A hobbyist who shows home-made machines wants one small automaton for a display shelf and for the table at maker fairs. It is a jointed skeleton that runs on the spot above a box, worked from below by strings or similar links that stay in view. It should seem to run in the air, so whatever holds it up must be slight. Its eyes glow red while it runs.

Visitors will watch it closely, switch it on with one finger, and sometimes take hold of a hand or foot. The box must not slide away when the switch is pressed. The owner changes the cells with a screwdriver, leaving the figure in place, and wants to be able to take the drive apart again. It is used indoors, in dry rooms.

Only one will be made, in a small workshop, so money spent on tooling is lost.

| Item | Target or limit |
|---|---|
| Quantity | 1 a year |
| Materials and bought parts | 40 euros at most |
| Height, to fit the shelf bay | 330 mm at most |
| Width and depth, with everything that moves | 150 x 120 mm at most |
| Mass with cells | 400 g at most |
| Supply | 3 V, household cells |
| Running time on one set | 5 hours |
| Pace | 80 to 120 full strides a minute |
| Fore-and-aft travel of each hand and foot | 35 mm at least |
| Feet | never touch the box |
| A hand or foot held while running | no lasting damage, no overheating |
| Room temperature | up to 35 °C |

# The design

**What the shelf and the visitors ask**

The 330 mm bay holds box and figure together. I give the box 101 mm and put the top of the skull at 292.5 mm. The running loads are small: one side's limbs, wires and carriers weigh 45 g at most. The hard case is a visitor who holds a hand or foot while the motor keeps pushing.

**Wires that push**

A string from below can only pull a limb down, so every limb would need a spring to lift it. A stiff wire does both. I use 1.6 mm spring-hard stainless wire in a green 3 mm sleeve, hooked through an eyelet on each shin and hand. Only the crank is driven; hips, knees, shoulders and elbows follow.

**Getting 35 mm of swing from a small crank**

A wire on a plain crank moves only twice the throw. For 35 mm that means a throw of 17.5 mm, and the limbs would also have to take 35 mm of lift. I keep the throw at 8 mm and turn each wire into a lever. It stands in a follower on the crankpin, and the follower's tail carries a pin in a slanted slot, at 33° for the leg and 51° for the arm. The wire then rocks as it rises. The hand's eyelet moves 41 mm fore and aft, and the ankle over 50 mm. Each pin travels about 8 mm either side of its slot's middle, and the slot allows 9.

The arm and leg of one side share a crankpin, and the two sides stand half a turn apart. A natural run, with opposite arm and leg together, would need four crankpins and five webs instead of two and three. I accept the simpler gait.

**Keeping the limbs off dead centre**

A passive limb that straightens fully may fold the wrong way. From shoulder to hook the crank asks for at most 71.1 mm; the arm gives 73.1 mm on its elbow stop, which stands at 20°. From hip to hook it asks for 64.6 mm, and the leg gives 66.4 mm on its knee stop. Each wire can be clamped 2.5 mm higher or lower to take up errors of bending and printing.

Apart from the shoulders, the hinges are 3.3 mm tongues in 4 mm forks on 3 mm acetal pins. Wrists and ankles carry an O-ring squeezed by 22 %, so they should stay as set. The arm's wire acts on the hand 12.5 mm from the wrist, and the ring's grip must still be worked out against that load. The heel is cut away by 6 mm over its height to clear the leg's wire.

**Crank, bearings and motor**

A one-piece crank would need split followers. I build it from 3 mm dowel pins pressed into three aluminium webs reamed to 2.98 mm, and slide closed followers on before the end webs. The leg and arm hubs are 17.2 and 14.2 mm long, fill the crankpin between the webs and need no retainers.

Lifting 45 g with an amplitude of about 10 mm takes 0.44 N x 10 mm = 4.4 N mm, even without the other side's balance. A toy gearmotor with 1:48 plastic gearing gives 10 N mm rated and 40 N mm stalled, at about 100 rpm on 3 V. The cost limit settles this motor against a metal-geared one, and plain acetal bushes against ball bearings. A brass coupling takes the motor's 3.7 mm flats in a 4 mm slot, whose play allows for some offset.

The motor hangs upright and reaches 53 mm below its shaft. With the floor's top at 5 mm, a crank axis at 59 mm leaves it 1 mm.

**A support that hardly shows**

The figure stands on one 2 mm rod. If a jammed arm pushes 3.5 N at the shoulder, 141 mm above the rod's block, the stress is 494 N mm / 0.785 mm³ = 629 MPa. Mild steel would stay bent; spring steel, which yields above about 1,000 MPa, does not at that load. A flat at each end, under a set screw, squares the figure to the lid's slots.

**One of each, so print it**

No mould pays for one unit. The figure is printed in PLA, which is stiff and good to 35 °C; all but the small hands are half hollow. Box, lid, floor, followers and guides are PETG, which stands more warmth beside the motor. Holes that matter are drilled or reamed after printing. Acetal pins and bushes are turned, and wires are bent by hand.

**Cells, switch and leads**

Two AA cells give 3 V. At 0.2 A, AAA cells of about 0.9 Ah would last 4.5 hours. C cells would add about 84 g and pass the mass limit. A resettable fuse (0.35 A hold, 0.75 A trip) cuts off the 1.1 A stall current of fresh cells. At 2 V a stall draws only about 0.73 A, below the trip, so the motor's heating there must be worked out before release. Each eye is a red LED with 100 ohms, at 10 mA. Fuse and resistors aren't drawn in the model yet.

The rocker switch lies in the floor of a niche in the front wall. It is pressed straight down between the rubber feet, so the box stays put. The LEDs' leads run down the back and the rod into the lid, and cross no moving joint.

**Putting it together and opening it again**

1. Followers, guides and crank are joined on the bench and go up into the box from below. The bushes are then pushed over the journals from outside.
2. Guide screws, coupling, motor and switch follow, then the lid with its rod, held by two tapes.
3. Each leg wire drops through its slot into its follower, and the leg slides on to the hook. The torso is clamped on the rod and the hip pins go in. The arms follow in the same way.
4. A hex key through slots in the front wall clamps each wire, and the hook's tip is then bent.
5. The floor, with cells and board, closes the box with four screws.

The drive's only adhesive is thread locker on the coupling's set screw. Each wire's clamp is loosened with its throw down. The eye leads' contacts are taken out of their plugs, which don't fit through the bulkhead. With the throws then level, the lid is lifted with the figure and draws all four wires out of their followers, their tips still hooked. A leg's wire can't be lifted out alone with its throw down: it would have to rise 15 mm, and the shin would fold back against it.

**Check against the brief**

- **Quantity:** met; no piece needs a mould or die.
- **Cost:** not costed. Printing, the toy gearmotor, plain bushes and dowel pins serve it, but a priced parts list must be set against the 40 euros before release.
- **Height:** met, 292.5 mm.
- **Width and depth:** met, 127 mm and about 115 mm from the rear lug to the foremost toe.
- **Mass:** about 340 g by estimate; to be weighed.
- **Supply:** met, two AA cells.
- **Running time:** about 2 Ah / 0.2 A = 10 hours; to be tested.
- **Pace:** about 100 a minute on fresh cells; to be tested as they run down. It falls with voltage, to 80 at about 2.4 V, which AA cells reach near half their charge, so 5 hours at pace aren't shown. The speed under load must be worked out, and a faster motor or a regulator chosen if it falls short.
- **Travel:** met, 41 mm at the hand's eyelet and over 50 mm at the ankle.
- **Feet:** met over the lid, which the toes clear by 7 mm with straight ankles and by 5 mm with the toes set fully down. Beside a rod block 7 mm high, a foot set toes down would have only 0.2 mm once its hinges' end play is used up, and less if they tilt. The block is therefore 4 mm high, which toes set fully down clear by 1 mm.
- **Temperature:** met; PLA softens near 60 °C.
- **Cell change, switch:** met as described above; the lugs' two screws come out before the floor's.
- **Taking the drive apart:** partly met. The lid with figure and wires, the floor, motor and coupling come off with hand tools. The crank's pins, the guide pins and the bushes are pressed in, and the right bush lies sunk in its wall, where it is hard to pull. The guide pins can be driven out from behind once the followers are off the crank, as their holes run right through the tails. Bushes and end webs must be held by screws instead; how the webs then stay in line has to be worked out.
- **Held foot:** missed, as the stress isn't yet known for the whole stroke. At the end of its stroke, by estimate, the motor stalls at 2.7 N on the hook. That is 2.7 x 72 / 0.402 = 484 MPa against a yield of about 1,200, and on fresh cells the fuse should trip; to be tested. Held 10 mm short of that end, the wire, at 3 x 190,000 x 0.322 / 72³ = 0.49 N/mm, lets the crank past with about 38 N mm. That is 4.9 N and 4.9 x 72 / 0.402 = 878 MPa, at which half-hard wire, with a yield of 700, would stay bent.
- **Held hand:** missed, for the same reason. At the end of its stroke the motor stalls at about 2.1 N and 540 MPa. At mid-stroke the wire, at 0.17 N/mm, gives way by 20.5 mm. That is 3.5 N and about 900 MPa, and the motor can just push through. A half-hard wire would then have to be bent back and clamped anew. A half-hard 2 mm core, at 0.17 x (2 / 1.6)⁴ = 0.41 N/mm, would stall the motor there. Held just under 12 mm short of the stroke's end, it would still let the crank past at 4.9 N, and 4.9 x 103 / 0.785 = 643 MPa is too close to 700. All four wires are therefore spring-hard stainless, which at 1.6 mm yields above about 1,200 MPa and suits the same sleeves and sockets. Its tips take nearly twice the effort to bend beside a printed eyelet and may crack if straightened, but they can stay hooked while the unclamped wires are lifted out of their followers. The stress in all wires, and in the rod above its block, must still be worked out for a hand or foot held anywhere in its stroke.

Other weak spots: a leg wire must be set within 0.5 mm, because clamping it too high uses up the heel's clearance. Without lugs, a push of about 0.3 N backward on the skull would tip the whole piece, and a visitor could pull it down on someone. Two lugs, at the box's front left and rear right, therefore each take a 4 mm wood screw into the shelf or, at a fair, into a board clamped to the table.

The model that follows still lacks the screws in the drive, the fuse and the resistors. These, the priced parts list and the sums still owed on pace, wrist grip, motor heating and the stresses of a held hand or foot hold up its release.

design.py (build123d, millimetres) builds the pieces and their assembly, and ends with product, the parts list, where each made piece names the folder of its shop programs. Its other words: bodies: what moves as one, the first standing still; joins: how the copies of a body hold; joints: a tree, each at 0 in the pose drawn; stops: copies that meet at the end of a range; loops: pins that close a linkage; cables: drawn only; order: each copy with the way it comes from, and how far; show: about six seconds of the product at work; yearly: how many are made in a year; spec: the ratings, loads, sizes and flows of such a product; drives: what moves each axis; tools: tool points with their payload. Part 1 of 2:

FILE: design.py
"""A printed skeleton on a rod, run on the spot by four wires from a crankshaft in its box."""

import cmath
import math

from build123d import *

# x runs along the crankshaft, y is the running direction, the support rod is the z axis. Side -1 is the figure's left, +1 its right.

# Box
PAD_H = 3  # rubber feet
BOX_X = (-81, 46)
BOX_Y = (-24, 46)
BOX_TOP = 100  # height
WALL = 2
OPENING_Y = (-19, 41)  # under the lid
SLIP = 0.2  # play a side of lid and floor
SEAT_L = 4  # of a bush
RIB_FOOT = 50  # bulkhead and rib hang from the roof to here
MOTOR_PAD = 2  # between the left wall and the gearbox
BOSS, BOSS_H = 8, 10  # corner bosses of the floor screws
INSERT_D, INSERT_L, INSERT_HOLE_L = 4, 4, 5.5  # seat of an M3 heat-set insert
M3_HOLE, M3_HEAD_SEAT, M3_HEAD_H = 3.4, 6.4, 2.4  # ISO 7045
NICHE_X, NICHE_Y, NICHE_Z = (-73, -47), (26, BOX_Y[1]), (48, 74)  # in the front wall; the switch lies in its floor and is pressed straight down, between the feet
NICHE_WALL = 1.6
KEY_SLOT_W, KEY_SLOT_Z = 4, (74, 90)  # in the front wall: a hex key reaches each wire's clamp screw
LEAD_WAY = (-18, 89)  # y and z of the eye leads along the rear wall
LEAD_HOLE = 5
LEAD_CLIP_X = -19.5
LUG_W, LUG_L, LUG_T, LUG_CHEEK, LUG_FOOT = 16, 16, 5, 2, 0.5  # they end just above the table, so that the rubber feet bear first
LUG_HOLE, LUG_HOLE_Y = 4.5, 9  # for a 4 mm wood screw
LUGS = [(-60, BOX_Y[1], 0), (25, BOX_Y[0], 180)]  # x, wall and turn; set crosswise, they hold against a pull from any side

# Lid
LID_X = (-44, 45.5)
LID_Y = (-22, 44)
LID_PROUD = 1
SLOT_W = 4.6
SLOT_Y = (-13.5, 34)
SLOT_X = {"leg": 10.5, "arm": 28.5}
LEAD_EXIT = (1.5, -15)
TAPE_T, TAPE_DROP = 0.1, 25
WIDE_TAPE_X = (-60, -32)
NARROW_TAPE_X = (33.5, 45.5)
BLOCK, BLOCK_H = 7, 4  # toes set fully down clear it by 1
ROD_D = 2
LID_SEAT, PELVIS_SEAT = 7.5, 10  # of the rod
ROD_FLAT_Y, ROD_FLAT_L = 0.6, 4  # a flat at each end: the clamp screws on them square the figure to the slots
ROD_BOSS, ROD_BOSS_H = 8, 6  # under the lid
GLUE_PLAY = 0.1

# Drive
CRANK_Y, CRANK_Z = 8, 59
THROW = 8
CRANK_D, CRANKPIN_L, JOURNAL_L = 3, 40, {-1: 14, 1: 8}  # dowel pins m6
WEB_W, WEB_T, WEB_HOLE = 8, 4, 2.98  # flat bar, reamed for a press fit on the dowel pins
RUNNING_BORE = 3.1  # of bushes and followers
BUSH_D, BUSH_FLANGE, BUSH_FLANGE_T = 7, 9, 1
PRESS = 0.04  # turned acetal in a reamed hole
COUPLING_D, COUPLING_L, COUPLING_BORE, COUPLING_CHAMFER = 10, 13.5, 3.05, 0.5
COUPLING_SLOT, COUPLING_SLOT_DEPTH = 4, 8  # takes the flats of a TT gearmotor's shaft, with play for its offset
SET_SCREW_AT, SET_SCREW_L = 2.8, 4
END_PLAY = 0.2

# Followers: each runs on a crankpin, holds a wire upright in its stem and has a tail with a guide pin. Places are forward and up from the crankpin
HUB_D, FOLLOWER_FACE = 9, 5.3  # the face toward the guide, from the wire
STEM_BACK, STEM_H, STEM_R = 3, 23, 1.5
SOCKET_BORE, SOCKET_FLOOR, WIRE_FOOT = 1.7, 5, 8  # the wire is clamped up to 2.5 higher or lower to set its limb's stride
TAIL = {"leg": (26.5, 13), "arm": (31.5, 21.5)}
TAIL_W, TAIL_ROOT = 7, {"leg": 2, "arm": 19}
CLAMP_Z = {"leg": 19, "arm": 11.5}  # above or below the tail, where the key passes it
CLAMP_FACE, CLAMP_SCREW_L, CLAMP_WAY = 5.5, 5, 3.2  # from the axis of a wire or the rod to the face with the insert; the screw's way behind it

# Guides: a follower's pin runs in a slanted slot, so that its wire leans forward as it rises
GUIDE_T, GUIDE_SLOT_W, GUIDE_SLOT_L = 3, 4.3, 18
GUIDE_SLOTS = {"leg": ((24.5, 16.4), 33), "arm": ((25.8, 27.9), 51)}  # middle from the crank's axis, slope
GUIDE_Y, GUIDE_Z = (12.5, BOX_Y[1] - WALL - CRANK_Y), (-3, 38.6)  # from the crank's axis; it stands against the front wall
GUIDE_CORNER = 10  # cut off, to clear the followers' hubs
GUIDE_FOOT, GUIDE_FOOT_L, GUIDE_SCREW_Z = 8, 6.5, 7
GROOVE_RIB = 1.2
GUIDE_PIN_D, GUIDE_PIN_SEAT, GUIDE_HEAD_D, GUIDE_HEAD_T, GUIDE_HEAD_PLAY = 4, 7, 6, 1.5, 0.6  # its head keeps it in the slot

# Drive wires; places are forward and up from the crankpin, with the wire's foot upright
CORE_D, SLEEVE_D, SLEEVE_BORE = 1.6, 3, 1.7
WIRE_BEND = 2.5  # centre line
SLEEVE_FOOT = 26
EYELET_BORE, EYELET_R, EYELET_LEAD_IN = 3.6, 3.8, 0.4
KINK = {"leg": 70.5, "arm": 66.5}
WIRE_TOP = {"leg": (20, 92), "arm": (34.5, 120)}
HOOK = {"leg": 4.7, "arm": 4.1}  # from the eyelet's middle to either leg of the hook
TIPS = {  # outward, forward and up from the hook's outer corner; they are straight until the eyelet is on, and then bent between two pliers
    ("leg", -1): [(1.8, -6, -8.4)],
    ("leg", 1): [(2.2, -6.3, -5.8)],
    ("arm", -1): [(3, -2.5, -3.2), (-0.5, -8.7, -4.8)],
    ("arm", 1): [(4, -2.6, 1.8), (7, -3, 10.8)],
}

# Hinges
PIN_D, TONGUE_HOLE = 3, 3.4
FORK_W, TONGUE_W = 4, 3.3
SHOULDER_PIN_D, SHOULDER_HOLE, SHOULDER_SEAT = 4, 4.4, 7
SHOULDER_HEAD_D, SHOULDER_HEAD_T = 6, 2
KNURL_L = 3  # where a pin or bush is fast in its seat
RING_CORD, RING_SEAT_D, RING_SEAT_L = 1, 4.6, 1.4  # O-ring 3 x 1, squeezed 22 %: the friction of wrist and ankle
LEAD_IN = 0.3

# Torso and head
TORSO_W = 39
PELVIS_Z, PELVIS_H, PELVIS_D = 202, 20, 11  # depth
HIP_X, HIP_Z, HIP_FORK = 11.5, 207.5, 6.5
WAIST_Z, WAIST_BALL, WAIST_STEM, WAIST_MOUTH = 232, 10.4, 7, 11.6
WAIST_SEAT_Y, WAIST_KEY_Y = 1.5, 5  # the ball's front is a flat seat with a square key, which sets the chest upright
CHEST_Z, CHEST_H, CHEST_D = 226, 32.5, 13  # depth
RIB_FIRST, RIB_PITCH, RIB_GROOVE, RIB_DEPTH, RIB_L = 4.6, 4.4, 1.4, 1.3, 9.5
BLADE_AT, BLADE_RING, BLADE_DEPTH = (13, 250), (4.4, 6.4), 0.3  # x and z of a shallow ring on each shoulder blade
SHOULDER_Z, SHOULDER_BOSS, SHOULDER_BOSS_H = 246, 9.6, 0.3
NECK_D, NECK_H = 7.5, 6.5
NECK_PEG, NECK_PEG_H, NECK_FLAT_Y = 5, 5, 1.5  # its flat makes the skull look ahead
SKULL_R, SKULL_Y, SKULL_Z = 14.5, 1, 278
JAW_W, JAW_Y, JAW_Z = 20.5, (1, 13), (-17.5, -4)  # from the skull's centre
EYE_BACK, EYE_FRONT = (8, -11, 4), (6, 9, 0.5)  # each lamp's axis from the skull's centre
ORBIT_D, LED_SEAT_D, LED_SEAT, LED_WAY_D, LED_LEG_HOLE, LED_WALL = 8, 4, 1, 3.3, 1, 4
LED_PITCH, LED_LEGS, LED_LEG, SOLDER_D = 2.54, 21, 0.5, 1.4

# Limbs, each from its upper pin
LIMB_W, LIMB_D, LIMB_R = 14.5, 10, 1.6  # depth
PANEL_W, PANEL_DEPTH = 8, 0.4
CAP_W, CAP_UP, CAP_DOWN, CAP_R, CAP_RING = 16, 10.5, 9.5, 7, (7.4, 10)
ARM_X = 28
UPPER_ARM, ELBOW_FORK, ELBOW_TONGUE = 32.5, 6.5, 5
FOREARM, FOREARM_TOP, WRIST_END, WRIST_FORK, WRIST_TONGUE = 29.5, 6.4, 6.5, 8.5, 7.5
PALM_TOP, PALM_W, PALM_D, PALM_H = 7.2, 13.5, 7, 4
FINGERS = [(-5.6, 2.2, 2.5), (-3.1, 2, 1), (0, TONGUE_W, 5), (3.1, 2, 1), (5.6, 2.2, 2.5)]  # place, width, length
HAND_EYELET = (-6, -11)
THIGH, THIGH_TOP, KNEE_END, KNEE_FORK, HIP_TONGUE = 48.5, 8.5, 5, 9.5, 4.8
SHIN, SHIN_TOP, ANKLE_END, ANKLE_FORK, KNEE_TONGUE = 32, 8, 5.4, 7.5, 3.2
KNEE_STOP_Y = 3.5  # web across the front of the thigh's fork
SHIN_EYELET, SHIN_EYELET_W = (-8.5, -17), 4.2
FOOT_W, FOOT_TOP, FOOT_H, ANKLE_TONGUE = 13.5, 6.1, 11, 5
HEEL, HEEL_RAKE, TOES, TOE_H = 5.5, 6, 15, 4  # the rake clears the leg's wire
TOE_GAP, SOLE_GROOVE = 0.8, 0.6

# Ranges from stop to stop, counted from hanging straight, forward positive; the shoulder has no stop
HIP_RANGE, KNEE_RANGE, ANKLE_RANGE = (-103, 103), (-118, 3), (-11, 11)
ELBOW_RANGE, WRIST_RANGE = (20, 105), (0, 14)  # shoulder, elbow and eyelet would be in line at 8: the elbow stops well before that

# Leads
LEAD_D, POWER_LEAD_D, TWIST_PITCH, LEAD_STEP = 0.9, 1.2, 40, 4
LEAD_BEND = 5
GLUE_DABS = [(0, -CHEST_D / 2, 251), (0, -PELVIS_D / 2, 207.5)]
WRAP_Z, WRAP_H = 166, 18
BUNDLE_Y = -2.2  # the four leads behind the rod

# Floor
HOLDER_AT, HOLDER_RAIL = (13, 14), 4
BOARD_AT = (-37, 26)
BOARD_L, BOARD_W, BOARD_T, BOARD_POST = 36, 22, 1.6, 6
BOARD_HOLES, BOARD_HOLE, BOARD_PILOT = [(-14, -6.5), (14, -6.5)], 2.4, 1.7
SOCKETS = {"J1": (14, 6.5), "J2": (-14, 6.5), "J3": (-7, 6.5), "J4": (0, 6.5), "J5": (7, 6.5)}  # cells, switch, motor, left eye, right eye
SOCKET_PITCH, SOCKET_H, PLUG_TOP = 2, 6, 8  # JST PH
PAD_INSET = (14, 8)

# TT gearmotor
TT_GEAR_MOTOR_L = 70  # overall length with the front lug
TT_GEAR_MOTOR_W = 22.5  # gearbox width
TT_GEAR_MOTOR_T = 18.8  # gearbox thickness
TT_GEAR_MOTOR_SHAFT = 5.4  # shaft diameter
TT_GEAR_MOTOR_FLAT = 3.7  # shaft thickness across its two flats
TT_GEAR_MOTOR_OUT = 9  # shaft length above the gearbox, for the wheel
TT_GEAR_MOTOR_BACK = 0  # shaft length below z = 0, 0 where there is a shaft on one side only
TT_GEAR_MOTOR_HX = 20.5  # mounting holes behind the shaft's axis
TT_GEAR_MOTOR_HY = 17.5  # spacing of the two mounting holes
TT_GEAR_MOTOR_HOLE = 3  # mounting hole
TT_GEAR_MOTOR_LUG = 14.3  # the front lug's hole before the shaft's axis
MOTOR_PEG_X = 11
MOTOR_TABS = [(-47.8, 0, 0.8), (-47.8, 0, 18)]
MOTOR_TIE_X = -37  # a cable tie round the can relieves the tabs

# Holder for two IEC LR6 cells
HOLDER_L, HOLDER_W, HOLDER_H, HOLDER_FLOOR, CELL_PITCH, CELL_D, CELL_L = 59, 33, 15, 2, 15.5, 14.3, 50.3
HOLDER_HOLES = [(-14, -CELL_PITCH / 2), (14, CELL_PITCH / 2)]

# Rocker switch
ROCKER_SWITCH_L = 15  # rim length, in front of the panel
ROCKER_SWITCH_W = 10.5  # rim width
ROCKER_SWITCH_RIM = 1.5  # rim thickness
ROCKER_SWITCH_CUT_L = 13.5  # cut-out length
ROCKER_SWITCH_CUT_W = 8.5  # cut-out width
ROCKER_SWITCH_PANEL_MIN = 0.8  # thinnest panel
ROCKER_SWITCH_PANEL_MAX = 2  # thickest panel
ROCKER_SWITCH_DEPTH = 10.5  # body depth behind the panel's front, without the tabs
ROCKER_SWITCH_TILT = 11  # tilt of the rocker to either side
ROCKER_SWITCH_TAB_W = 2.8  # width of the push-on tabs
ROCKER_SWITCH_TAB_L = 6  # length of the tabs
ROCKER_SWITCH_TABS = [[0, 0], [5, 0]]  # tabs' places, x and y

SIDES = (-1, 1)
LID_TOP = BOX_TOP + LID_PROUD
ROOF = BOX_TOP - WALL
FLOOR_TOP = PAD_H + WALL
INSIDE_X = (BOX_X[0] + WALL, BOX_X[1] - WALL)
INSIDE_Y = (BOX_Y[0] + WALL, BOX_Y[1] - WALL)
WEB_X = CRANKPIN_L - WEB_T / 2  # outer faces of the end webs
OPENING_X = (-WEB_X - END_PLAY, WEB_X + END_PLAY)  # between the bushes
BULKHEAD_X = (OPENING_X[0] - SEAT_L, OPENING_X[0])
BUSH_X = OPENING_X[1] + SEAT_L
MOTOR_X = INSIDE_X[0] + MOTOR_PAD
COUPLING_X = BULKHEAD_X[0] - BUSH_FLANGE_T - END_PLAY
HIP_PIN_END = TORSO_W / 2 - LIMB_W
GUIDE_X = sum(SLOT_X.values()) / 2
LIMB_X = {"leg": HIP_X, "arm": ARM_X}
TO_GUIDE = {"leg": 1, "arm": -1}  # outward or inward
HUB_END = GUIDE_X - SLOT_X["leg"] - END_PLAY / 2  # the two followers of a crankpin fill it from web to web
FOLLOWER_BACK = {"leg": SLOT_X["leg"] - WEB_T / 2 - END_PLAY, "arm": WEB_X - WEB_T - END_PLAY - SLOT_X["arm"]}
GUIDE_PIN_L = GUIDE_X - SLOT_X["leg"] - FOLLOWER_FACE + GUIDE_T / 2 + GUIDE_HEAD_PLAY
GUIDE_SCREWS = [(s * GUIDE_X + (GUIDE_FOOT - GUIDE_T) / 2, CRANK_Z + GUIDE_SCREW_Z) for s in SIDES]
ROD_FOOT = LID_TOP - LID_SEAT
ROD_L = PELVIS_Z + PELVIS_SEAT - ROD_FOOT
ROD_CLAMP_Z = (ROD_FOOT + ROD_FLAT_L / 2, ROD_FOOT + ROD_L - ROD_FLAT_L / 2)
SWITCH_AT = (sum(NICHE_X) / 2, (NICHE_Y[0] + INSIDE_Y[1]) / 2, NICHE_Z[0])
SHOULDER_FACE = TORSO_W / 2 + SHOULDER_BOSS_H
SHOULDER_GRIP = ARM_X + CAP_W / 2 - SHOULDER_HEAD_T - SHOULDER_FACE
FLOOR_SCREWS = [(x - i * BOSS / 2, y - j * BOSS / 2) for i, x in zip(SIDES, INSIDE_X) for j, y in zip(SIDES, INSIDE_Y)]
PADS = [(x - i * PAD_INSET[0], y - j * PAD_INSET[1]) for i, x in zip(SIDES, INSIDE_X) for j, y in zip(SIDES, INSIDE_Y)]
MOTOR_BOLTS = [(CRANK_Y + s * TT_GEAR_MOTOR_HY / 2, CRANK_Z - TT_GEAR_MOTOR_HX) for s in SIDES]
UP = (Align.CENTER, Align.CENTER, Align.MIN)
DOWN = (Align.CENTER, Align.CENTER, Align.MAX)


def span(xs, ys, zs, mode=Mode.ADD):
    """A block between two values of x, y and z."""
    with Locations(tuple(sum(pair) / 2 for pair in (xs, ys, zs))):
        Box(*(abs(b - a) for a, b in (xs, ys, zs)), mode=mode)


def about(width):
    return -width / 2, width / 2


def inset(pair, by):
    return pair[0] + by, pair[1] - by


def cross_hole(y, z, d, xs, lead_in=LEAD_IN):
    """A hole along x from xs[0] to xs[1], with a lead-in at its first mouth."""
    with Locations(Plane((xs[0], y, z), z_dir=(xs[1] - xs[0], 0, 0))):
        Cylinder(d / 2, abs(xs[1] - xs[0]), align=UP, mode=Mode.SUBTRACT)
        if lead_in:
            Cone(d / 2 + lead_in, d / 2, lead_in, align=UP, mode=Mode.SUBTRACT)


def insert_seat(x, y, z, way, depth):
    """From a face that looks along y: the seat of an M3 insert, and its screw's way on to that depth."""
    with Locations(Plane((x, y, z), z_dir=(0, way, 0))):
        Cylinder(INSERT_D / 2, INSERT_L, align=DOWN, mode=Mode.SUBTRACT)
        Cylinder(CLAMP_WAY / 2, depth, align=DOWN, mode=Mode.SUBTRACT)


def eyelet_hole(centre, width):
    """Eased at both mouths, to spare the wire's sleeve."""
    for side in SIDES:
        cross_hole(*centre, EYELET_BORE, (side * width / 2, 0), EYELET_LEAD_IN)


def friction_hole():
    """A tongue's hole, with the seat of the O-ring that grips the pin. The pin comes from +x, and pushes the ring home."""
    cross_hole(0, 0, TONGUE_HOLE, about(TONGUE_W), 0)
    cross_hole(0, 0, RING_SEAT_D, (TONGUE_W / 2, TONGUE_W / 2 - RING_SEAT_L), 0)


def tongue(half, top, root):
    """The side view of a hinge tongue: round above its pin, straight down into its link."""
    with BuildSketch(Plane.YZ) as side:
        with Locations((0, top - half)):
            Circle(half)
            Rectangle(2 * half, top - half + root, align=(Align.CENTER, Align.MAX))
    return side.sketch


def panel(top, bottom):
    """The shallow field on the back of a limb."""
    with BuildSketch(Plane.XZ.offset(LIMB_D / 2)) as field:
        with Locations((0, -(top + bottom) / 2)):
            RectangleRounded(PANEL_W, bottom - top, 2)
    return field.sketch


# The box


def make_box():
    with BuildPart() as lug:  # its sloping cheeks carry it when the box is printed roof down
        with BuildSketch(Plane.YZ):
            Polygon((0, LUG_FOOT), (LUG_L, LUG_FOOT), (LUG_L, LUG_FOOT + LUG_T), (0, LUG_FOOT + LUG_T + LUG_L), align=None)
        extrude(amount=LUG_W / 2, both=True)
        span(about(LUG_W - 2 * LUG_CHEEK), (0, LUG_L), (LUG_FOOT + LUG_T, LUG_FOOT + LUG_T + LUG_L), Mode.SUBTRACT)
        with Locations((0, LUG_HOLE_Y, LUG_FOOT)):
            Cylinder(LUG_HOLE / 2, LUG_T, align=UP, mode=Mode.SUBTRACT)
    with BuildPart() as box:
        span(BOX_X, BOX_Y, (PAD_H, BOX_TOP))
        fillet(box.edges().filter_by(Axis.Z), 1)
        chamfer(box.faces().sort_by(Axis.Z)[-1].edges(), 0.5)
        span(INSIDE_X, INSIDE_Y, (PAD_H, ROOF), Mode.SUBTRACT)
        span(OPENING_X, OPENING_Y, (ROOF, BOX_TOP), Mode.SUBTRACT)
        for x, y, turn in LUGS:
            with Locations((x, y, 0)):
                add(lug.part, rotation=(0, 0, turn))
        span(BULKHEAD_X, INSIDE_Y, (RIB_FOOT, ROOF))
        span((OPENING_X[1], INSIDE_X[1]), (CRANK_Y - 7, CRANK_Y + 7), (RIB_FOOT, ROOF))  # rib of the right bush
        span((INSIDE_X[0], MOTOR_X), (CRANK_Y - 14.5, CRANK_Y + 14.5), (MOTOR_BOLTS[0][1] - 6, ROOF))  # motor pad
        with BuildSketch(Plane.YZ.offset(LEAD_CLIP_X)):  # an eye that keeps the leads off the wires
            lip, low = LEAD_WAY[0] + 4.2, LEAD_WAY[1] - 4.5
            Polygon((INSIDE_Y[0], ROOF), (INSIDE_Y[0], low), (lip, low), (lip, ROOF - lip + OPENING_Y[0]), (OPENING_Y[0], ROOF), align=None)
        extrude(amount=1.5, both=True)
        for side in SIDES:  # grooves of the guides, which slide up to their ends
            low = GUIDE_SCREW_Z + GUIDE_FOOT / 2 + 1
            with Locations((side * GUIDE_X, INSIDE_Y[1], CRANK_Z + low)):
                on_wall = (Align.CENTER, Align.MAX, Align.MIN)
                Box(GUIDE_T + 2 * (SLIP + GROOVE_RIB), GROOVE_RIB, ROOF - CRANK_Z - low, align=on_wall)
                Box(GUIDE_T + 2 * SLIP, GROOVE_RIB, GUIDE_Z[1] - low, align=on_wall, mode=Mode.SUBTRACT)
        span(inset(NICHE_X, -NICHE_WALL), (NICHE_Y[0] - NICHE_WALL, INSIDE_Y[1]), (NICHE_Z[0] - NICHE_WALL, ROOF))
        span(NICHE_X, NICHE_Y, NICHE_Z, Mode.SUBTRACT)
        span(NICHE_X, (NICHE_Y[0], INSIDE_Y[1]), (NICHE_Z[1], ROOF), Mode.SUBTRACT)
        with Locations(SWITCH_AT):
            Box(ROCKER_SWITCH_CUT_L + 0.2, ROCKER_SWITCH_CUT_W, NICHE_WALL, align=DOWN, mode=Mode.SUBTRACT)
        with BuildSketch(Plane.XZ.offset(-BOX_Y[1])):
            with Locations(*[(s * x, sum(KEY_SLOT_Z) / 2) for s in SIDES for x in SLOT_X.values()]):
                SlotOverall(KEY_SLOT_Z[1] - KEY_SLOT_Z[0], KEY_SLOT_W, rotation=90)
            with Locations(*GUIDE_SCREWS):
                Circle(M3_HOLE / 2)
        extrude(amount=WALL, mode=Mode.SUBTRACT)
        for x, y in FLOOR_SCREWS:
            corner = Vector(math.copysign(1, x), math.copysign(1, y)) * (BOSS / 2 - 0.2)
            with BuildSketch(Plane.XY.offset(FLOOR_TOP + BOSS_H)) as foot:
                with Locations((x, y)):
                    Rectangle(BOSS, BOSS)
            with BuildSketch(Plane.XY.offset(FLOOR_TOP + BOSS_H + 1.5 * BOSS)):
                with Locations(Vector(x, y) + corner):
                    Rectangle(0.4, 0.4)
            loft()
            extrude(foot.sketch, -BOSS_H)
        with Locations(*[(x, y, FLOOR_TOP) for x, y in FLOOR_SCREWS]):
            Cylinder(INSERT_D / 2, INSERT_HOLE_L, align=UP, mode=Mode.SUBTRACT)
        cross_hole(CRANK_Y, CRANK_Z, BUSH_FLANGE + 2 * SLIP, (BOX_X[1], BUSH_X))
        for side in SIDES:  # a bush's seat, and the slit up which the journal comes before it
            cross_hole(CRANK_Y, CRANK_Z, BUSH_D, (side * BUSH_X, side * OPENING_X[1]))
            span((side * OPENING_X[1], side * (BUSH_X + 0.5)), (CRANK_Y - CRANK_D / 2 - SLIP, CRANK_Y + CRANK_D / 2 + SLIP), (RIB_FOOT, CRANK_Z), Mode.SUBTRACT)
        cross_hole(*LEAD_WAY, LEAD_HOLE, (BULKHEAD_X[0], LEAD_CLIP_X + 2))
        with BuildSketch(Plane.YZ.offset(INSIDE_X[0])):  # the motor's peg slides up this groove
            with Locations((CRANK_Y, CRANK_Z - MOTOR_PEG_X - 10)):
                SlotCenterToCenter(20, 4.5, rotation=90)
        extrude(amount=MOTOR_PAD, mode=Mode.SUBTRACT)
        for y, z in MOTOR_BOLTS:
            cross_hole(y, z, M3_HOLE, (BOX_X[0], MOTOR_X), 0)
            cross_hole(y, z, M3_HEAD_SEAT, (BOX_X[0], BOX_X[0] + M3_HEAD_H), 0)
    return box.part


def make_lid():
    with BuildPart() as lid:
        span(inset(OPENING_X, SLIP), inset(OPENING_Y, SLIP), (ROOF, BOX_TOP))
        fillet(lid.edges().filter_by(Axis.Z), 1)
        chamfer(lid.faces().sort_by(Axis.Z)[0].edges(), 0.5)
        span(LID_X, LID_Y, (BOX_TOP, LID_TOP))
        with BuildSketch(Plane.XY.offset(ROOF)):
            with Locations(*[(s * x, sum(SLOT_Y) / 2) for s in SIDES for x in SLOT_X.values()]):
                Rectangle(SLOT_W, SLOT_Y[1] - SLOT_Y[0])
        extrude(amount=LID_TOP - ROOF, mode=Mode.SUBTRACT)
        chamfer([edge for rim in lid.faces().sort_by(Axis.Z)[-1].inner_wires() for edge in rim.edges()], 0.8)
        span(about(ROD_BOSS), (-ROD_BOSS / 2, CLAMP_FACE), (ROOF - ROD_BOSS_H, ROOF))
        insert_seat(0, CLAMP_FACE, ROD_CLAMP_Z[0], 1, CLAMP_FACE)
        with Locations((0, 0, LID_TOP)):
            CounterSinkHole((ROD_D + GLUE_PLAY) / 2, (ROD_D + GLUE_PLAY) / 2 + LEAD_IN, LID_SEAT, 90)
        with Locations((*LEAD_EXIT, LID_TOP)):
            CounterSinkHole(LEAD_HOLE / 2, LEAD_HOLE / 2 + LEAD_IN, counter_sink_angle=90)
    return lid.part


def make_floor():
    with BuildPart() as floor:
        span(inset(INSIDE_X, SLIP), inset(INSIDE_Y, SLIP), (PAD_H, FLOOR_TOP))
        fillet(floor.edges().filter_by(Axis.Z), 1)
        chamfer(floor.faces().sort_by(Axis.Z)[-1].edges(), LEAD_IN)
        with Locations(*[(x, y, FLOOR_TOP) for x, y in FLOOR_SCREWS]):
            Hole(M3_HOLE / 2)
        with Locations(*[(HOLDER_AT[0] + x, HOLDER_AT[1], FLOOR_TOP) for x, _ in HOLDER_HOLES]):
            Box(BOSS, HOLDER_W, HOLDER_RAIL, align=UP)
        with Locations(*[(HOLDER_AT[0] + x, HOLDER_AT[1] + y, FLOOR_TOP + HOLDER_RAIL) for x, y in HOLDER_HOLES]):
            Hole(INSERT_D / 2)
        with Locations(*[(BOARD_AT[0] + x, BOARD_AT[1] + y, FLOOR_TOP) for x, y in BOARD_HOLES]):
            Cylinder(2.75, BOARD_POST, align=UP)
            Cylinder(BOARD_PILOT / 2, BOARD_POST, align=UP, mode=Mode.SUBTRACT)
        with Locations(*[(BOARD_AT[0] + x, BOARD_AT[1] + BOARD_W / 2 - 1, FLOOR_TOP) for x in (-10.5, 10.5)]):
            Box(3, 2, BOARD_POST, align=UP)  # props under the row of sockets
    return floor.part


def make_rod_block():
    with BuildPart() as block:
        Box(BLOCK, BLOCK, BLOCK_H, align=UP)
        fillet(block.edges().filter_by(Axis.Z), 1.2)
        chamfer(block.faces().sort_by(Axis.Z)[-1].edges(), 0.6)
        with Locations((0, 0, BLOCK_H)):
            CounterSinkHole((ROD_D + GLUE_PLAY) / 2, (ROD_D + GLUE_PLAY) / 2 + LEAD_IN, counter_sink_angle=90)
    return block.part


def make_support_rod():
    with BuildPart() as rod:
        Cylinder(ROD_D / 2, ROD_L, align=UP)
        with Locations(*[(0, ROD_FLAT_Y, z - ROD_FOOT) for z in ROD_CLAMP_Z]):
            Box(ROD_D, ROD_D, ROD_FLAT_L, align=(Align.CENTER, Align.MIN, Align.CENTER), mode=Mode.SUBTRACT)
    return rod.part


def tape_section(x, rise):
    """Across a tape at x: up the rear wall, over the roof or the lid, down the front wall."""
    with BuildSketch(Plane.YZ.offset(x)) as section:
        for t, mode in ((TAPE_T, Mode.ADD), (0, Mode.SUBTRACT)):
            rear, front, top = BOX_Y[0] - t, BOX_Y[1] + t, BOX_TOP + t
            low = BOX_TOP - TAPE_DROP
            Polygon((front, low), (front, top - 0.5), (LID_Y[1] + t, top + rise), (LID_Y[0] - t, top + rise), (rear, top - 0.5), (rear, low), align=None, mode=mode)
    return section.sketch


def make_wide_tape():
    with BuildPart() as tape:
        loft([tape_section(x, rise) for x, rise in ((WIDE_TAPE_X[0], 0), (LID_X[0] - 4, 0), (LID_X[0], LID_PROUD), (WIDE_TAPE_X[1], LID_PROUD))], ruled=True)
    return tape.part


def make_narrow_tape():
    with BuildPart() as tape:
        extrude(tape_section(NARROW_TAPE_X[0], LID_PROUD), NARROW_TAPE_X[1] - NARROW_TAPE_X[0], dir=(1, 0, 0))
    return tape.part


# The drive


def web(holes):
    """A crank web of flat bar, with its holes at these places along x."""
    with BuildPart() as bar:
        span((holes[0] - WEB_W / 2, holes[-1] + WEB_W / 2), about(WEB_W), about(WEB_T))
        with Locations(*[(x, 0, WEB_T / 2) for x in holes]):
            Hole(WEB_HOLE / 2)
        chamfer(bar.edges().filter_by(GeomType.CIRCLE), LEAD_IN)
    return bar.part


def make_centre_web():
    """The two throws lie half a turn apart. A 2.95 gauge pin through the middle hole and the end webs' journal holes lines the webs up while they are pressed on."""
    return web((-THROW, 0, THROW))


def make_end_web():
    return web((0, THROW))


def dowel_pin(length):
    with BuildPart() as pin:
        Cylinder(CRANK_D / 2, length, align=UP)
        chamfer(pin.edges().filter_by(GeomType.CIRCLE), LEAD_IN)
    return pin.part


def make_bush():
    """It is pushed over its journal from outside, up to its flange; the seat is knurled."""
    with BuildPart() as bush:
        Cylinder((BUSH_D + PRESS) / 2, SEAT_L, align=UP)
        Cylinder(BUSH_FLANGE / 2, BUSH_FLANGE_T, align=DOWN)
        chamfer(bush.faces().sort_by(Axis.Z)[-1].edges(), LEAD_IN)
        with Locations((0, 0, SEAT_L)):
            CounterSinkHole(RUNNING_BORE / 2, RUNNING_BORE / 2 + LEAD_IN, counter_sink_angle=90)
    return bush.part


def make_coupling():
    """The left journal enters at z = 0, the motor's flats lie in the slot at the other end."""
    with BuildPart() as coupling:
        Cylinder(COUPLING_D / 2, COUPLING_L, align=UP)
        chamfer(coupling.edges().filter_by(GeomType.CIRCLE), COUPLING_CHAMFER)
        with Locations(Plane.XY.rotated((180, 0, 0))):
            CounterSinkHole(COUPLING_BORE / 2, COUPLING_BORE / 2 + LEAD_IN, counter_sink_angle=90)
        with Locations((0, 0, COUPLING_L)):
            Box(COUPLING_D, COUPLING_SLOT, COUPLING_SLOT_DEPTH, align=DOWN, mode=Mode.SUBTRACT)
        with Locations(Plane.YZ.shift_origin((0, 0, SET_SCREW_AT))):
            Cylinder(1.5, COUPLING_D, align=UP, mode=Mode.SUBTRACT)  # M3
    return coupling.part


def follower(kind, side):
    """Its origin is on the crankpin, under the wire. The long hub keeps the wire square to the crank."""
    way = side * TO_GUIDE[kind]
    back, face, end = -way * FOLLOWER_BACK[kind], way * FOLLOWER_FACE, way * HUB_END
    root, tail = Vector(CLAMP_FACE - TAIL_W / 2, TAIL_ROOT[kind]), Vector(TAIL[kind])
    with BuildPart() as part:
        with BuildSketch(Plane.YZ.offset(back)) as stem:
            with Locations((-STEM_BACK, 0)):
                Rectangle(STEM_BACK + CLAMP_FACE, STEM_H, align=(Align.MIN, Align.MIN))
            fillet(stem.vertices(), STEM_R)
            SlotCenterPoint((root + tail) / 2, tail, TAIL_W)
        extrude(amount=face - back)
        with BuildSketch(Plane.YZ.offset(back)):
            Circle(HUB_D / 2)
        extrude(amount=end - back)
        for mouth in (back, end):
            cross_hole(0, 0, RUNNING_BORE, (mouth, 0))
        cross_hole(*TAIL[kind], PIN_D, (face, back))
        insert_seat(0, CLAMP_FACE, CLAMP_Z[kind], 1, CLAMP_FACE)
        with Locations((0, 0, STEM_H)):
            CounterSinkHole(SOCKET_BORE / 2, SOCKET_BORE / 2 + 2 * LEAD_IN, STEM_H - SOCKET_FLOOR, 90)
    return part.part


def make_left_leg_follower():
    return follower("leg", -1)


def make_right_leg_follower():
    return follower("leg", 1)


def make_left_arm_follower():
    return follower("arm", -1)


def make_right_arm_follower():
    return follower("arm", 1)


def make_guide():
    """Its origin is on the crank's axis. It stands between the leg's follower and the arm's, and a screw holds its foot to the front wall."""
    (rear, front), (low, top) = GUIDE_Y, GUIDE_Z
    with BuildPart() as guide:
        with BuildSketch(Plane.YZ) as plate:
            Polygon((front, low), (front, top), (rear, top), (rear, low + GUIDE_CORNER), (rear + GUIDE_CORNER, low), align=None)
            fillet(plate.vertices().filter_by(lambda v: v.X < front - 1), 3)
            for middle, slope in GUIDE_SLOTS.values():
                with Locations(middle):
                    SlotCenterToCenter(GUIDE_SLOT_L, GUIDE_SLOT_W, rotation=slope, mode=Mode.SUBTRACT)
        extrude(amount=GUIDE_T / 2, both=True)
        span((-GUIDE_T / 2, GUIDE_FOOT - GUIDE_T / 2), (front - GUIDE_FOOT_L, front), (low, GUIDE_SCREW_Z + GUIDE_FOOT / 2))
        insert_seat((GUIDE_FOOT - GUIDE_T) / 2, front, GUIDE_SCREW_Z, 1, GUIDE_FOOT_L)
    return guide.part


def make_guide_pin():
    """It goes through the guide's slot, and its knurled tip is pressed into a follower's tail up to the shoulder at z = 0."""
    with BuildPart() as pin:
        Cylinder((PIN_D + PRESS) / 2, GUIDE_PIN_SEAT, align=UP)
        chamfer(pin.faces().sort_by(Axis.Z)[-1].edges(), LEAD_IN)
        Cylinder(GUIDE_PIN_D / 2, GUIDE_PIN_L, align=DOWN)
        with Locations((0, 0, -GUIDE_PIN_L)):
            Cylinder(GUIDE_HEAD_D / 2, GUIDE_HEAD_T, align=DOWN)
    return pin.part


def wire_corners(kind, side, foot):
    """A drive wire from that height above its crankpin, over the kink and through the eyelet to the hook's tip."""
    hook = Vector(side * (LIMB_X[kind] - SLOT_X[kind]), *WIRE_TOP[kind])
    inner, outer = (hook + Vector(way * side * HOOK[kind], 0, 0) for way in SIDES)
    return [Vector(0, 0, foot), Vector(0, 0, KINK[kind]), inner, outer, *[outer + Vector(side * x, y, z) for x, y, z in TIPS[kind, side]]]


def bent_wire(corners, d, bore=0):
    with BuildPart() as wire:
        with BuildLine() as path:
            FilletPolyline(*corners, radius=WIRE_BEND)
        with BuildSketch(Plane(corners[0])):
            Circle(d / 2)
            if bore:
                Circle(bore / 2, mode=Mode.SUBTRACT)
        sweep(path=path.line)
    return wire.part


def wire_core(kind, side):
    return bent_wire(wire_corners(kind, side, WIRE_FOOT), CORE_D)


def wire_sleeve(kind, side):
    return bent_wire(wire_corners(kind, side, SLEEVE_FOOT), SLEEVE_D, SLEEVE_BORE)


def make_left_leg_wire():
    return wire_core("leg", -1)


def make_right_leg_wire():
    return wire_core("leg", 1)


def make_left_arm_wire():
    return wire_core("arm", -1)


def make_right_arm_wire():
    return wire_core("arm", 1)


# The figure


def make_pelvis():
    with BuildPart() as pelvis:
        Box(TORSO_W, PELVIS_D, PELVIS_H, align=UP)
        fillet(pelvis.edges().filter_by(Axis.Z), 1)
        chamfer(pelvis.faces().filter_by(Axis.Z).edges(), 0.5)
        Cylinder(WAIST_STEM / 2, WAIST_Z - PELVIS_Z, align=UP)
        with Locations((0, 0, WAIST_Z - PELVIS_Z)):
            Sphere(WAIST_BALL / 2)
        span(about(WAIST_BALL), (WAIST_SEAT_Y, WAIST_BALL), (PELVIS_H, PELVIS_H + CHEST_H), Mode.SUBTRACT)
        span(about(WAIST_STEM), (WAIST_SEAT_Y, WAIST_KEY_Y), (PELVIS_H, WAIST_Z - PELVIS_Z + WAIST_STEM / 2))
        with Locations((-HIP_X, 0), (HIP_X, 0)):
            Box(FORK_W, PELVIS_D, HIP_Z - PELVIS_Z + HIP_FORK, align=UP, mode=Mode.SUBTRACT)
        for side in SIDES:
            cross_hole(0, HIP_Z - PELVIS_Z, PIN_D, (side * TORSO_W / 2, side * (HIP_PIN_END - 1)))
            with Locations((side * HIP_PIN_END - side / 2, PELVIS_D / 4, HIP_Z - PELVIS_Z)):  # a blade in this slit prises the pin out
                Box(2, PELVIS_D / 2, 2, mode=Mode.SUBTRACT)
        insert_seat(0, CLAMP_FACE, ROD_CLAMP_Z[1] - PELVIS_Z, 1, CLAMP_FACE)
        with Locations(Plane.XY.rotated((180, 0, 0))):
            CounterSinkHole((ROD_D + GLUE_PLAY) / 2, (ROD_D + GLUE_PLAY) / 2 + LEAD_IN, PELVIS_SEAT, 90)
    return pelvis.part


def neck_peg(origin, play=0):
    """The section of the neck's peg, or with play that of its seat."""
    with BuildSketch(Plane(origin)) as section:
        Circle((NECK_PEG + play) / 2)
        with Locations((0, NECK_FLAT_Y + play / 2)):
            Rectangle(NECK_D, NECK_D, align=(Align.CENTER, Align.MIN), mode=Mode.SUBTRACT)
    return section.sketch


def make_chest():
    waist = WAIST_Z - CHEST_Z
    with BuildPart() as socket:  # of the waist ball, open to the back and below
        with Locations((0, 0, waist)):
            Sphere((WAIST_BALL + GLUE_PLAY) / 2, rotation=(90, 0, 0))
        with Locations(Plane.XZ.shift_origin((0, 0, waist))):
            Cone((WAIST_BALL + GLUE_PLAY) / 2, WAIST_MOUTH / 2, CHEST_D / 2, align=UP)
        span(about(WAIST_MOUTH), (WAIST_SEAT_Y, CHEST_D), (0, CHEST_H), Mode.SUBTRACT)
        span(about(WAIST_STEM + GLUE_PLAY), (0, WAIST_KEY_Y + GLUE_PLAY), (0, waist + WAIST_STEM / 2))
        with BuildSketch(Plane.XZ):  # the stem's slot, which narrows to the key
            key, low = (WAIST_STEM + GLUE_PLAY) / 2, waist - WAIST_STEM / 2
            Polygon((key + 1, 0), (key + 1, low), (key, low + 1), (-key, low + 1), (-key - 1, low), (-key - 1, 0), align=None)
        extrude(amount=CHEST_D / 2, both=True)
    with BuildPart() as groove:  # its roof slopes, to print without support
        Box(RIB_L, CHEST_D, RIB_GROOVE, align=(Align.MIN, Align.CENTER, Align.CENTER))
        for height, depth in ((-RIB_GROOVE / 2, RIB_DEPTH), (RIB_GROOVE / 2, 0)):
            with BuildSketch(Plane.XY.offset(height)):
                with Locations((RIB_L, 0)):
                    Rectangle(RIB_L - depth, CHEST_D - 2 * depth, align=(Align.MAX, Align.CENTER))
        loft(mode=Mode.SUBTRACT)
    with BuildPart() as chest:
        Box(TORSO_W, CHEST_D, CHEST_H, align=UP)
        fillet(chest.edges().filter_by(Axis.Z), 1)
        chamfer(chest.faces().filter_by(Axis.Z).edges(), 0.5)
        for side in SIDES:  # three grooves part the ribs, round back, flank and front
            with Locations(*[(side * TORSO_W / 2, 0, RIB_FIRST + k * RIB_PITCH) for k in range(3)]):
                add(groove.part, rotation=(0, 0, 90 + 90 * side), mode=Mode.SUBTRACT)
        with Locations(Plane.YZ.shift_origin((0, 0, SHOULDER_Z - CHEST_Z))):
            Cylinder(SHOULDER_BOSS / 2, 2 * SHOULDER_FACE)
        with Locations((0, 0, CHEST_H)):
            Cylinder(NECK_D / 2, NECK_H, align=UP)
        extrude(neck_peg((0, 0, CHEST_H + NECK_H)), NECK_PEG_H)
        chamfer(chest.faces().sort_by(Axis.Z)[-1].edges(), 0.5)
        add(socket.part, mode=Mode.SUBTRACT)
        with BuildSketch(Plane.XZ.offset(CHEST_D / 2)):
            with Locations(*[(side * BLADE_AT[0], BLADE_AT[1] - CHEST_Z) for side in SIDES]):
                Circle(BLADE_RING[1] / 2)
                Circle(BLADE_RING[0] / 2, mode=Mode.SUBTRACT)
        extrude(amount=-BLADE_DEPTH, mode=Mode.SUBTRACT)
        for side in SIDES:
            cross_hole(0, SHOULDER_Z - CHEST_Z, SHOULDER_PIN_D, (side * SHOULDER_FACE, side * (SHOULDER_FACE - SHOULDER_SEAT - 1)))
    return chest.part


def eye_plane(side):
    """At a lamp's seat in the skull, looking out of its eye."""
    front, back = (Vector(side * x, y, z) for x, y, z in (EYE_FRONT, EYE_BACK))
    ahead = (front - back).normalized()
    return Plane(front - ahead * LED_SEAT, x_dir=ahead.cross(Vector(0, 0, 1)), z_dir=ahead)


def make_skull():
    base = CHEST_Z + CHEST_H + NECK_H - SKULL_Z
    with BuildPart() as skull:
        span(about(JAW_W), JAW_Y, JAW_Z)
        fillet(skull.edges().filter_by(Axis.Z).group_by(Axis.Y)[-1], 7)
        fillet(skull.edges().filter_by(Axis.Z).group_by(Axis.Y)[0], 2)
        chamfer(skull.faces().sort_by(Axis.Z)[0].edges(), 1)
        Sphere(SKULL_R, rotation=(0, 0, -90))
        with Locations((0, -SKULL_Y, base)):
            Cylinder(NECK_D / 2 + 1, 8, align=DOWN, mode=Mode.SUBTRACT)
        extrude(neck_peg((0, -SKULL_Y, base), GLUE_PLAY), NECK_PEG_H + 0.5, mode=Mode.SUBTRACT)
        for side in SIDES:
            with Locations(eye_plane(side)):
                Cylinder(LED_SEAT_D / 2, LED_SEAT, align=UP, mode=Mode.SUBTRACT)
                Cylinder(LED_WAY_D / 2, LED_LEGS - LED_WALL - 2, align=DOWN, mode=Mode.SUBTRACT)
                with Locations((-LED_PITCH / 2, 0), (LED_PITCH / 2, 0)):
                    Cylinder(LED_LEG_HOLE / 2, LED_LEGS + 2, align=DOWN, mode=Mode.SUBTRACT)
                with Locations((0, 0, LED_SEAT)):
                    Cone(ORBIT_D / 2 - 1, ORBIT_D / 2 + 0.5, 7, align=UP, mode=Mode.SUBTRACT)
        with BuildSketch(Plane.XZ.offset(-SKULL_R - 1)):  # nose
            Polygon((-2, -7), (2, -7), (0, -2.5), align=None)
        extrude(amount=4.5, mode=Mode.SUBTRACT)
        with BuildSketch(Plane.XZ.offset(-SKULL_R)):  # mouth and teeth
            with Locations((0, -12.5)):
                Rectangle(16, 0.8)
                with GridLocations(2.6, 1, 5, 1):
                    Rectangle(0.6, 5)
        extrude(amount=SKULL_R - JAW_Y[1] + 1.2, mode=Mode.SUBTRACT)
    return skull.part


def make_right_upper_arm():
    """The shoulder cap's round corner lies outward, at +x. The slanted end is the elbow's stop: the forearm's top meets it."""
    stop = math.radians(ELBOW_RANGE[0])
    rear, front = [(y, -UPPER_ARM - (FOREARM_TOP - y * math.sin(stop)) / math.cos(stop)) for y in about(LIMB_D)]
    with BuildPart() as arm:
        with BuildSketch(Plane.YZ):
            Polygon(rear, front, (LIMB_D / 2, 0), (-LIMB_D / 2, 0), align=None)
        extrude(amount=LIMB_W / 2, both=True)
        fillet(arm.edges().filter_by(Axis.X).sort_by(Axis.Z)[1], LIMB_D / 2)
        fillet([e for e in arm.edges() if abs(e.center().X) > LIMB_W / 2 - 0.1 and e.center().Z < -1], LIMB_R)
        with BuildPart() as cap:
            span(about(CAP_W), about(LIMB_D), (-CAP_DOWN, CAP_UP))
            fillet(cap.edges().filter_by(Axis.Y).group_by(Axis.Z)[-1].sort_by(Axis.X)[-1], CAP_R)
            chamfer(cap.faces().filter_by(Axis.Y).edges().filter_by(lambda e: e.center().Z > 0.1 - CAP_DOWN), 0.8)
        span(about(FORK_W), about(LIMB_D), (ELBOW_FORK - UPPER_ARM, rear[1]), Mode.SUBTRACT)
        extrude(panel(6.5, UPPER_ARM - ELBOW_FORK - 1), -PANEL_DEPTH, mode=Mode.SUBTRACT)
        with BuildSketch(Plane.XZ.offset(LIMB_D / 2)):
            Circle(CAP_RING[1] / 2)
            Circle(CAP_RING[0] / 2, mode=Mode.SUBTRACT)
            with Locations((0, -CAP_RING[1] / 5)):  # an arch, open toward the elbow
                Rectangle(CAP_W, CAP_DOWN, align=(Align.CENTER, Align.MAX), mode=Mode.SUBTRACT)
        extrude(amount=-2 * PANEL_DEPTH, mode=Mode.SUBTRACT)
        cross_hole(0, 0, SHOULDER_HOLE, about(CAP_W))
        cross_hole(0, 0, SHOULDER_HEAD_D + 0.5, (CAP_W / 2, CAP_W / 2 - SHOULDER_HEAD_T - LEAD_IN), 0)
        cross_hole(0, -UPPER_ARM, PIN_D, about(LIMB_W)[::-1])
    return arm.part


def make_left_upper_arm():
    with BuildPart() as arm:
        add(mirror(make_right_upper_arm(), Plane.YZ, mode=Mode.PRIVATE))
    return arm.part


def make_forearm():
    with BuildPart() as forearm:
        span(about(LIMB_W), about(LIMB_D), (-FOREARM_TOP, -FOREARM - WRIST_END))
        fillet(forearm.edges(), LIMB_R)
        span(inset(about(LIMB_W), LIMB_R), (-LIMB_D / 2, 0), (-FOREARM_TOP, -FOREARM_TOP - LIMB_R))  # a square edge for the elbow's stop
        extrude(tongue(LIMB_D / 2, ELBOW_TONGUE, FOREARM_TOP + LIMB_R), TONGUE_W / 2, both=True)
        span(about(FORK_W), about(LIMB_D), (WRIST_FORK - FOREARM, -FOREARM - WRIST_END), Mode.SUBTRACT)
        extrude(panel(FOREARM_TOP + 2, FOREARM - WRIST_FORK - 1), -PANEL_DEPTH, mode=Mode.SUBTRACT)
        cross_hole(0, 0, TONGUE_HOLE, about(TONGUE_W), 0)
        cross_hole(0, -FOREARM, PIN_D, about(LIMB_W)[::-1])
    return forearm.part

def make_hand():
    with BuildPart() as hand:
        span(about(PALM_W), about(PALM_D), (-PALM_TOP, -PALM_TOP - PALM_H))
        chamfer(hand.edges().filter_by(Axis.Y), 0.4)
        with BuildSketch(Plane.YZ):  # the heel lies against the forearm, so that the wrist can't bend back
            Polygon((0, -PALM_TOP), (1 - PALM_D / 2, -WRIST_END), (-PALM_D / 2, -WRIST_END), (-PALM_D / 2, -PALM_TOP), align=None)
        extrude(amount=LIMB_W / 2 - LIMB_R, both=True)
        for x, width, length in FINGERS:
            with BuildSketch(Plane.YZ.offset(x)):
                with Locations((PALM_D / 2, -PALM_TOP - 1)):
                    Rectangle(PALM_D - 2, PALM_H - 1 + length, align=(Align.MAX, Align.MAX))
            extrude(amount=width / 2 - 0.1, both=True)
        extrude(tongue(PALM_D / 2, WRIST_TONGUE, PALM_TOP + 1), TONGUE_W / 2, both=True)
        with BuildSketch(Plane.YZ):
            with Locations(HAND_EYELET):
                Circle(EYELET_R)
            Polygon((0, 1), (-PALM_D / 2, 1), (HAND_EYELET[0] - 2.4, HAND_EYELET[1] + 2.5), (HAND_EYELET[0], HAND_EYELET[1] - 3), (0, HAND_EYELET[1] - 1), align=None)
        extrude(amount=TONGUE_W / 2, both=True)
        eyelet_hole(HAND_EYELET, TONGUE_W)
        friction_hole()
    return hand.part


def make_thigh():
    with BuildPart() as thigh:
        span(about(LIMB_W), about(LIMB_D), (-THIGH_TOP, -THIGH - KNEE_END))
        fillet(thigh.edges().filter_by(Axis.Y).group_by(Axis.Z)[-1], 2.5)
        fillet(thigh.faces().filter_by(Axis.Y).edges().filter_by(lambda e: e.center().Z > 1 - THIGH - KNEE_END), LIMB_R)
        chamfer(thigh.faces().sort_by(Axis.Z)[0].edges(), 0.5)
        extrude(tongue(LIMB_D / 2, HIP_TONGUE, THIGH_TOP + LIMB_R), TONGUE_W / 2, both=True)
        span(about(FORK_W), about(LIMB_D), (KNEE_FORK - THIGH, -THIGH), Mode.SUBTRACT)
        span(about(FORK_W), (-LIMB_D / 2, KNEE_STOP_Y), (-THIGH, -THIGH - KNEE_END), Mode.SUBTRACT)
        extrude(panel(THIGH_TOP + 4, THIGH - KNEE_FORK - 2), -PANEL_DEPTH, mode=Mode.SUBTRACT)
        cross_hole(0, 0, TONGUE_HOLE, about(TONGUE_W), 0)
        cross_hole(0, -THIGH, PIN_D, about(LIMB_W)[::-1])
    return thigh.part


def make_shin():
    with BuildPart() as shin:
        span(about(LIMB_W), about(LIMB_D), (-SHIN_TOP, -SHIN - ANKLE_END))
        fillet(shin.edges().filter_by(Axis.Z), LIMB_R)
        fillet(shin.faces().filter_by(Axis.Z).edges(), 1)
        extrude(tongue(KNEE_TONGUE, KNEE_TONGUE, SHIN_TOP + 1), TONGUE_W / 2, both=True)
        with BuildSketch(Plane.YZ):
            with Locations(SHIN_EYELET):
                Circle(EYELET_R)
                Rectangle(-SHIN_EYELET[0], 2 * EYELET_R, align=(Align.MIN, Align.CENTER))
        extrude(amount=SHIN_EYELET_W / 2, both=True)
        span(about(FORK_W), about(LIMB_D), (ANKLE_FORK - SHIN, -SHIN - ANKLE_END), Mode.SUBTRACT)
        eyelet_hole(SHIN_EYELET, SHIN_EYELET_W)
        cross_hole(0, 0, TONGUE_HOLE, about(TONGUE_W), 0)
        cross_hole(0, -SHIN, PIN_D, about(LIMB_W)[::-1])
    return shin.part


def make_foot():
    sole = -FOOT_TOP - FOOT_H
    with BuildPart() as foot:
        with BuildSketch(Plane.YZ) as side:
            Polygon((HEEL_RAKE - HEEL, sole), (TOES, sole), (TOES, sole + TOE_H), (HEEL, -FOOT_TOP), (-HEEL, -FOOT_TOP), align=None)
            fillet(side.vertices().filter_by(lambda v: v.Y > sole + 1), 1.5)
        extrude(amount=FOOT_W / 2, both=True)
        chamfer(foot.faces().filter_by(Axis.X).edges(), 0.9)
        with Locations(*[(k * FOOT_W / 5, TOES, sole) for k in (-1.5, -0.5, 0.5, 1.5)]):  # five toes, whose gaps run on along the sole
            Box(TOE_GAP, 7, FOOT_H, align=UP, mode=Mode.SUBTRACT)
            Box(TOE_GAP, 2 * (TOES + HEEL), SOLE_GROOVE, align=UP, mode=Mode.SUBTRACT)
        extrude(tongue(4, ANKLE_TONGUE, FOOT_TOP + 1), TONGUE_W / 2, both=True)
        friction_hole()
    return foot.part


def make_hinge_pin():
    """Knurled at +z, the end that goes in last."""
    with BuildPart() as pin:
        Cylinder((PIN_D + PRESS) / 2, LIMB_W)
        chamfer(pin.edges().filter_by(GeomType.CIRCLE), LEAD_IN)
    return pin.part


def make_shoulder_pin():
    """Knurled at its tip."""
    with BuildPart() as pin:
        Cylinder((SHOULDER_PIN_D + PRESS) / 2, SHOULDER_GRIP + SHOULDER_SEAT, align=UP)
        Cylinder(SHOULDER_HEAD_D / 2, SHOULDER_HEAD_T, align=DOWN)
        chamfer(pin.faces().sort_by(Axis.Z)[-1].edges(), LEAD_IN)
    return pin.part


def make_board():
    with BuildPart() as board:
        Box(BOARD_L, BOARD_W, BOARD_T, align=UP)
        with Locations(*[(x, y, BOARD_T) for x, y in BOARD_HOLES]):
            Hole(BOARD_HOLE / 2)
    return board.part


# Bought parts


def make_tt_gear_motor_gearbox():
    with BuildPart() as box:
        with Locations((-7.5, 0, TT_GEAR_MOTOR_T / 2)):
            Box(37.6, TT_GEAR_MOTOR_W, TT_GEAR_MOTOR_T)
        fillet(box.edges().filter_by(Axis.Z).group_by(Axis.X)[-1], 5)
        fillet(box.edges().filter_by(Axis.Z).group_by(Axis.X)[0], 1.5)
        chamfer(box.faces().sort_by(Axis.Z)[-1].edges() + box.faces().sort_by(Axis.Z)[0].edges(), 0.5)
        with BuildSketch(Plane.XY.offset(TT_GEAR_MOTOR_T / 2 + 2)):
            with Locations((-7.5, 0)):
                Rectangle(50, 50)
                RectangleRounded(37, TT_GEAR_MOTOR_W - 0.6, 4.7, mode=Mode.SUBTRACT)
        extrude(amount=0.3, mode=Mode.SUBTRACT)  # parting line of the two halves
        with Locations((TT_GEAR_MOTOR_LUG - 3, 0, TT_GEAR_MOTOR_T / 2)):
            Box(6, 5.4, 3)  # front lug
        with Locations((TT_GEAR_MOTOR_LUG, 0, TT_GEAR_MOTOR_T / 2)):
            Cylinder(2.7, 3)
            Cylinder(TT_GEAR_MOTOR_HOLE / 2, 4, mode=Mode.SUBTRACT)
        with Locations((0, 0, TT_GEAR_MOTOR_T)):
            Cylinder(4.5, 0.8)  # ring round the shaft
        with Locations((-11, 0, -1)):
            Cylinder(2, 2)  # locating peg
        with Locations((-16, TT_GEAR_MOTOR_W / 2 - 0.1, TT_GEAR_MOTOR_T / 2), (-16, 0.1 - TT_GEAR_MOTOR_W / 2, TT_GEAR_MOTOR_T / 2)):
            Box(2, 1.8, 3)  # hooks for the strap
        with Locations((-TT_GEAR_MOTOR_HX, TT_GEAR_MOTOR_HY / 2, 0), (-TT_GEAR_MOTOR_HX, -TT_GEAR_MOTOR_HY / 2, 0)):
            Cylinder(TT_GEAR_MOTOR_HOLE / 2, 3 * TT_GEAR_MOTOR_T, mode=Mode.SUBTRACT)
        Cylinder(TT_GEAR_MOTOR_SHAFT / 2 + 0.1, 3 * TT_GEAR_MOTOR_T, mode=Mode.SUBTRACT)
    return box.part


def make_tt_gear_motor_motor():
    end = TT_GEAR_MOTOR_LUG + 2.7 - TT_GEAR_MOTOR_L + 1  # inside the strap
    with BuildPart() as motor:
        with BuildSketch(Plane.YZ.offset(-26.3)):
            Circle(10.1)
            Rectangle(21, 15.1, mode=Mode.INTERSECT)
        extrude(amount=end + 28.3)
        with BuildSketch(Plane.YZ.offset(end + 2)):
            Circle(5)  # rear bearing
        extrude(amount=-1)
        with Locations((end + 4, 0, 8.2), (end + 4, 0, -8.2)):
            Box(0.4, 2.2, 2)  # solder tabs
    return motor.part.moved(Location((0, 0, TT_GEAR_MOTOR_T / 2)))


def make_tt_gear_motor_strap():
    end = TT_GEAR_MOTOR_LUG + 2.7 - TT_GEAR_MOTOR_L
    with BuildPart() as strap:
        with Locations(((end - 14) / 2, 0, TT_GEAR_MOTOR_T / 2)):
            Box(-14 - end, TT_GEAR_MOTOR_W + 1.8, 5.4)
        with Locations((end + 31, 0, TT_GEAR_MOTOR_T / 2)):
            Box(60, TT_GEAR_MOTOR_W + 0.2, 6, mode=Mode.SUBTRACT)
        with Locations((-16, 0, TT_GEAR_MOTOR_T / 2)):
            Box(2.4, TT_GEAR_MOTOR_W + 4, 3.4, mode=Mode.SUBTRACT)  # windows that catch the hooks
    return strap.part


def make_tt_gear_motor_shaft():
    with BuildPart() as shaft:
        with BuildSketch(Plane.XY.offset(-TT_GEAR_MOTOR_BACK)):
            Circle(TT_GEAR_MOTOR_SHAFT / 2)
            Rectangle(TT_GEAR_MOTOR_FLAT, TT_GEAR_MOTOR_SHAFT, mode=Mode.INTERSECT)
        extrude(amount=TT_GEAR_MOTOR_BACK + TT_GEAR_MOTOR_T + TT_GEAR_MOTOR_OUT)
        with Locations((0, 0, TT_GEAR_MOTOR_T / 2)):
            Cylinder(TT_GEAR_MOTOR_SHAFT / 2, TT_GEAR_MOTOR_T - 1)  # round in its bearings
        with Locations((0, 0, TT_GEAR_MOTOR_T + TT_GEAR_MOTOR_OUT), (0, 0, -TT_GEAR_MOTOR_BACK)):
            Cylinder(0.9, 14, mode=Mode.SUBTRACT)  # for the wheel's screw
    return shaft.part
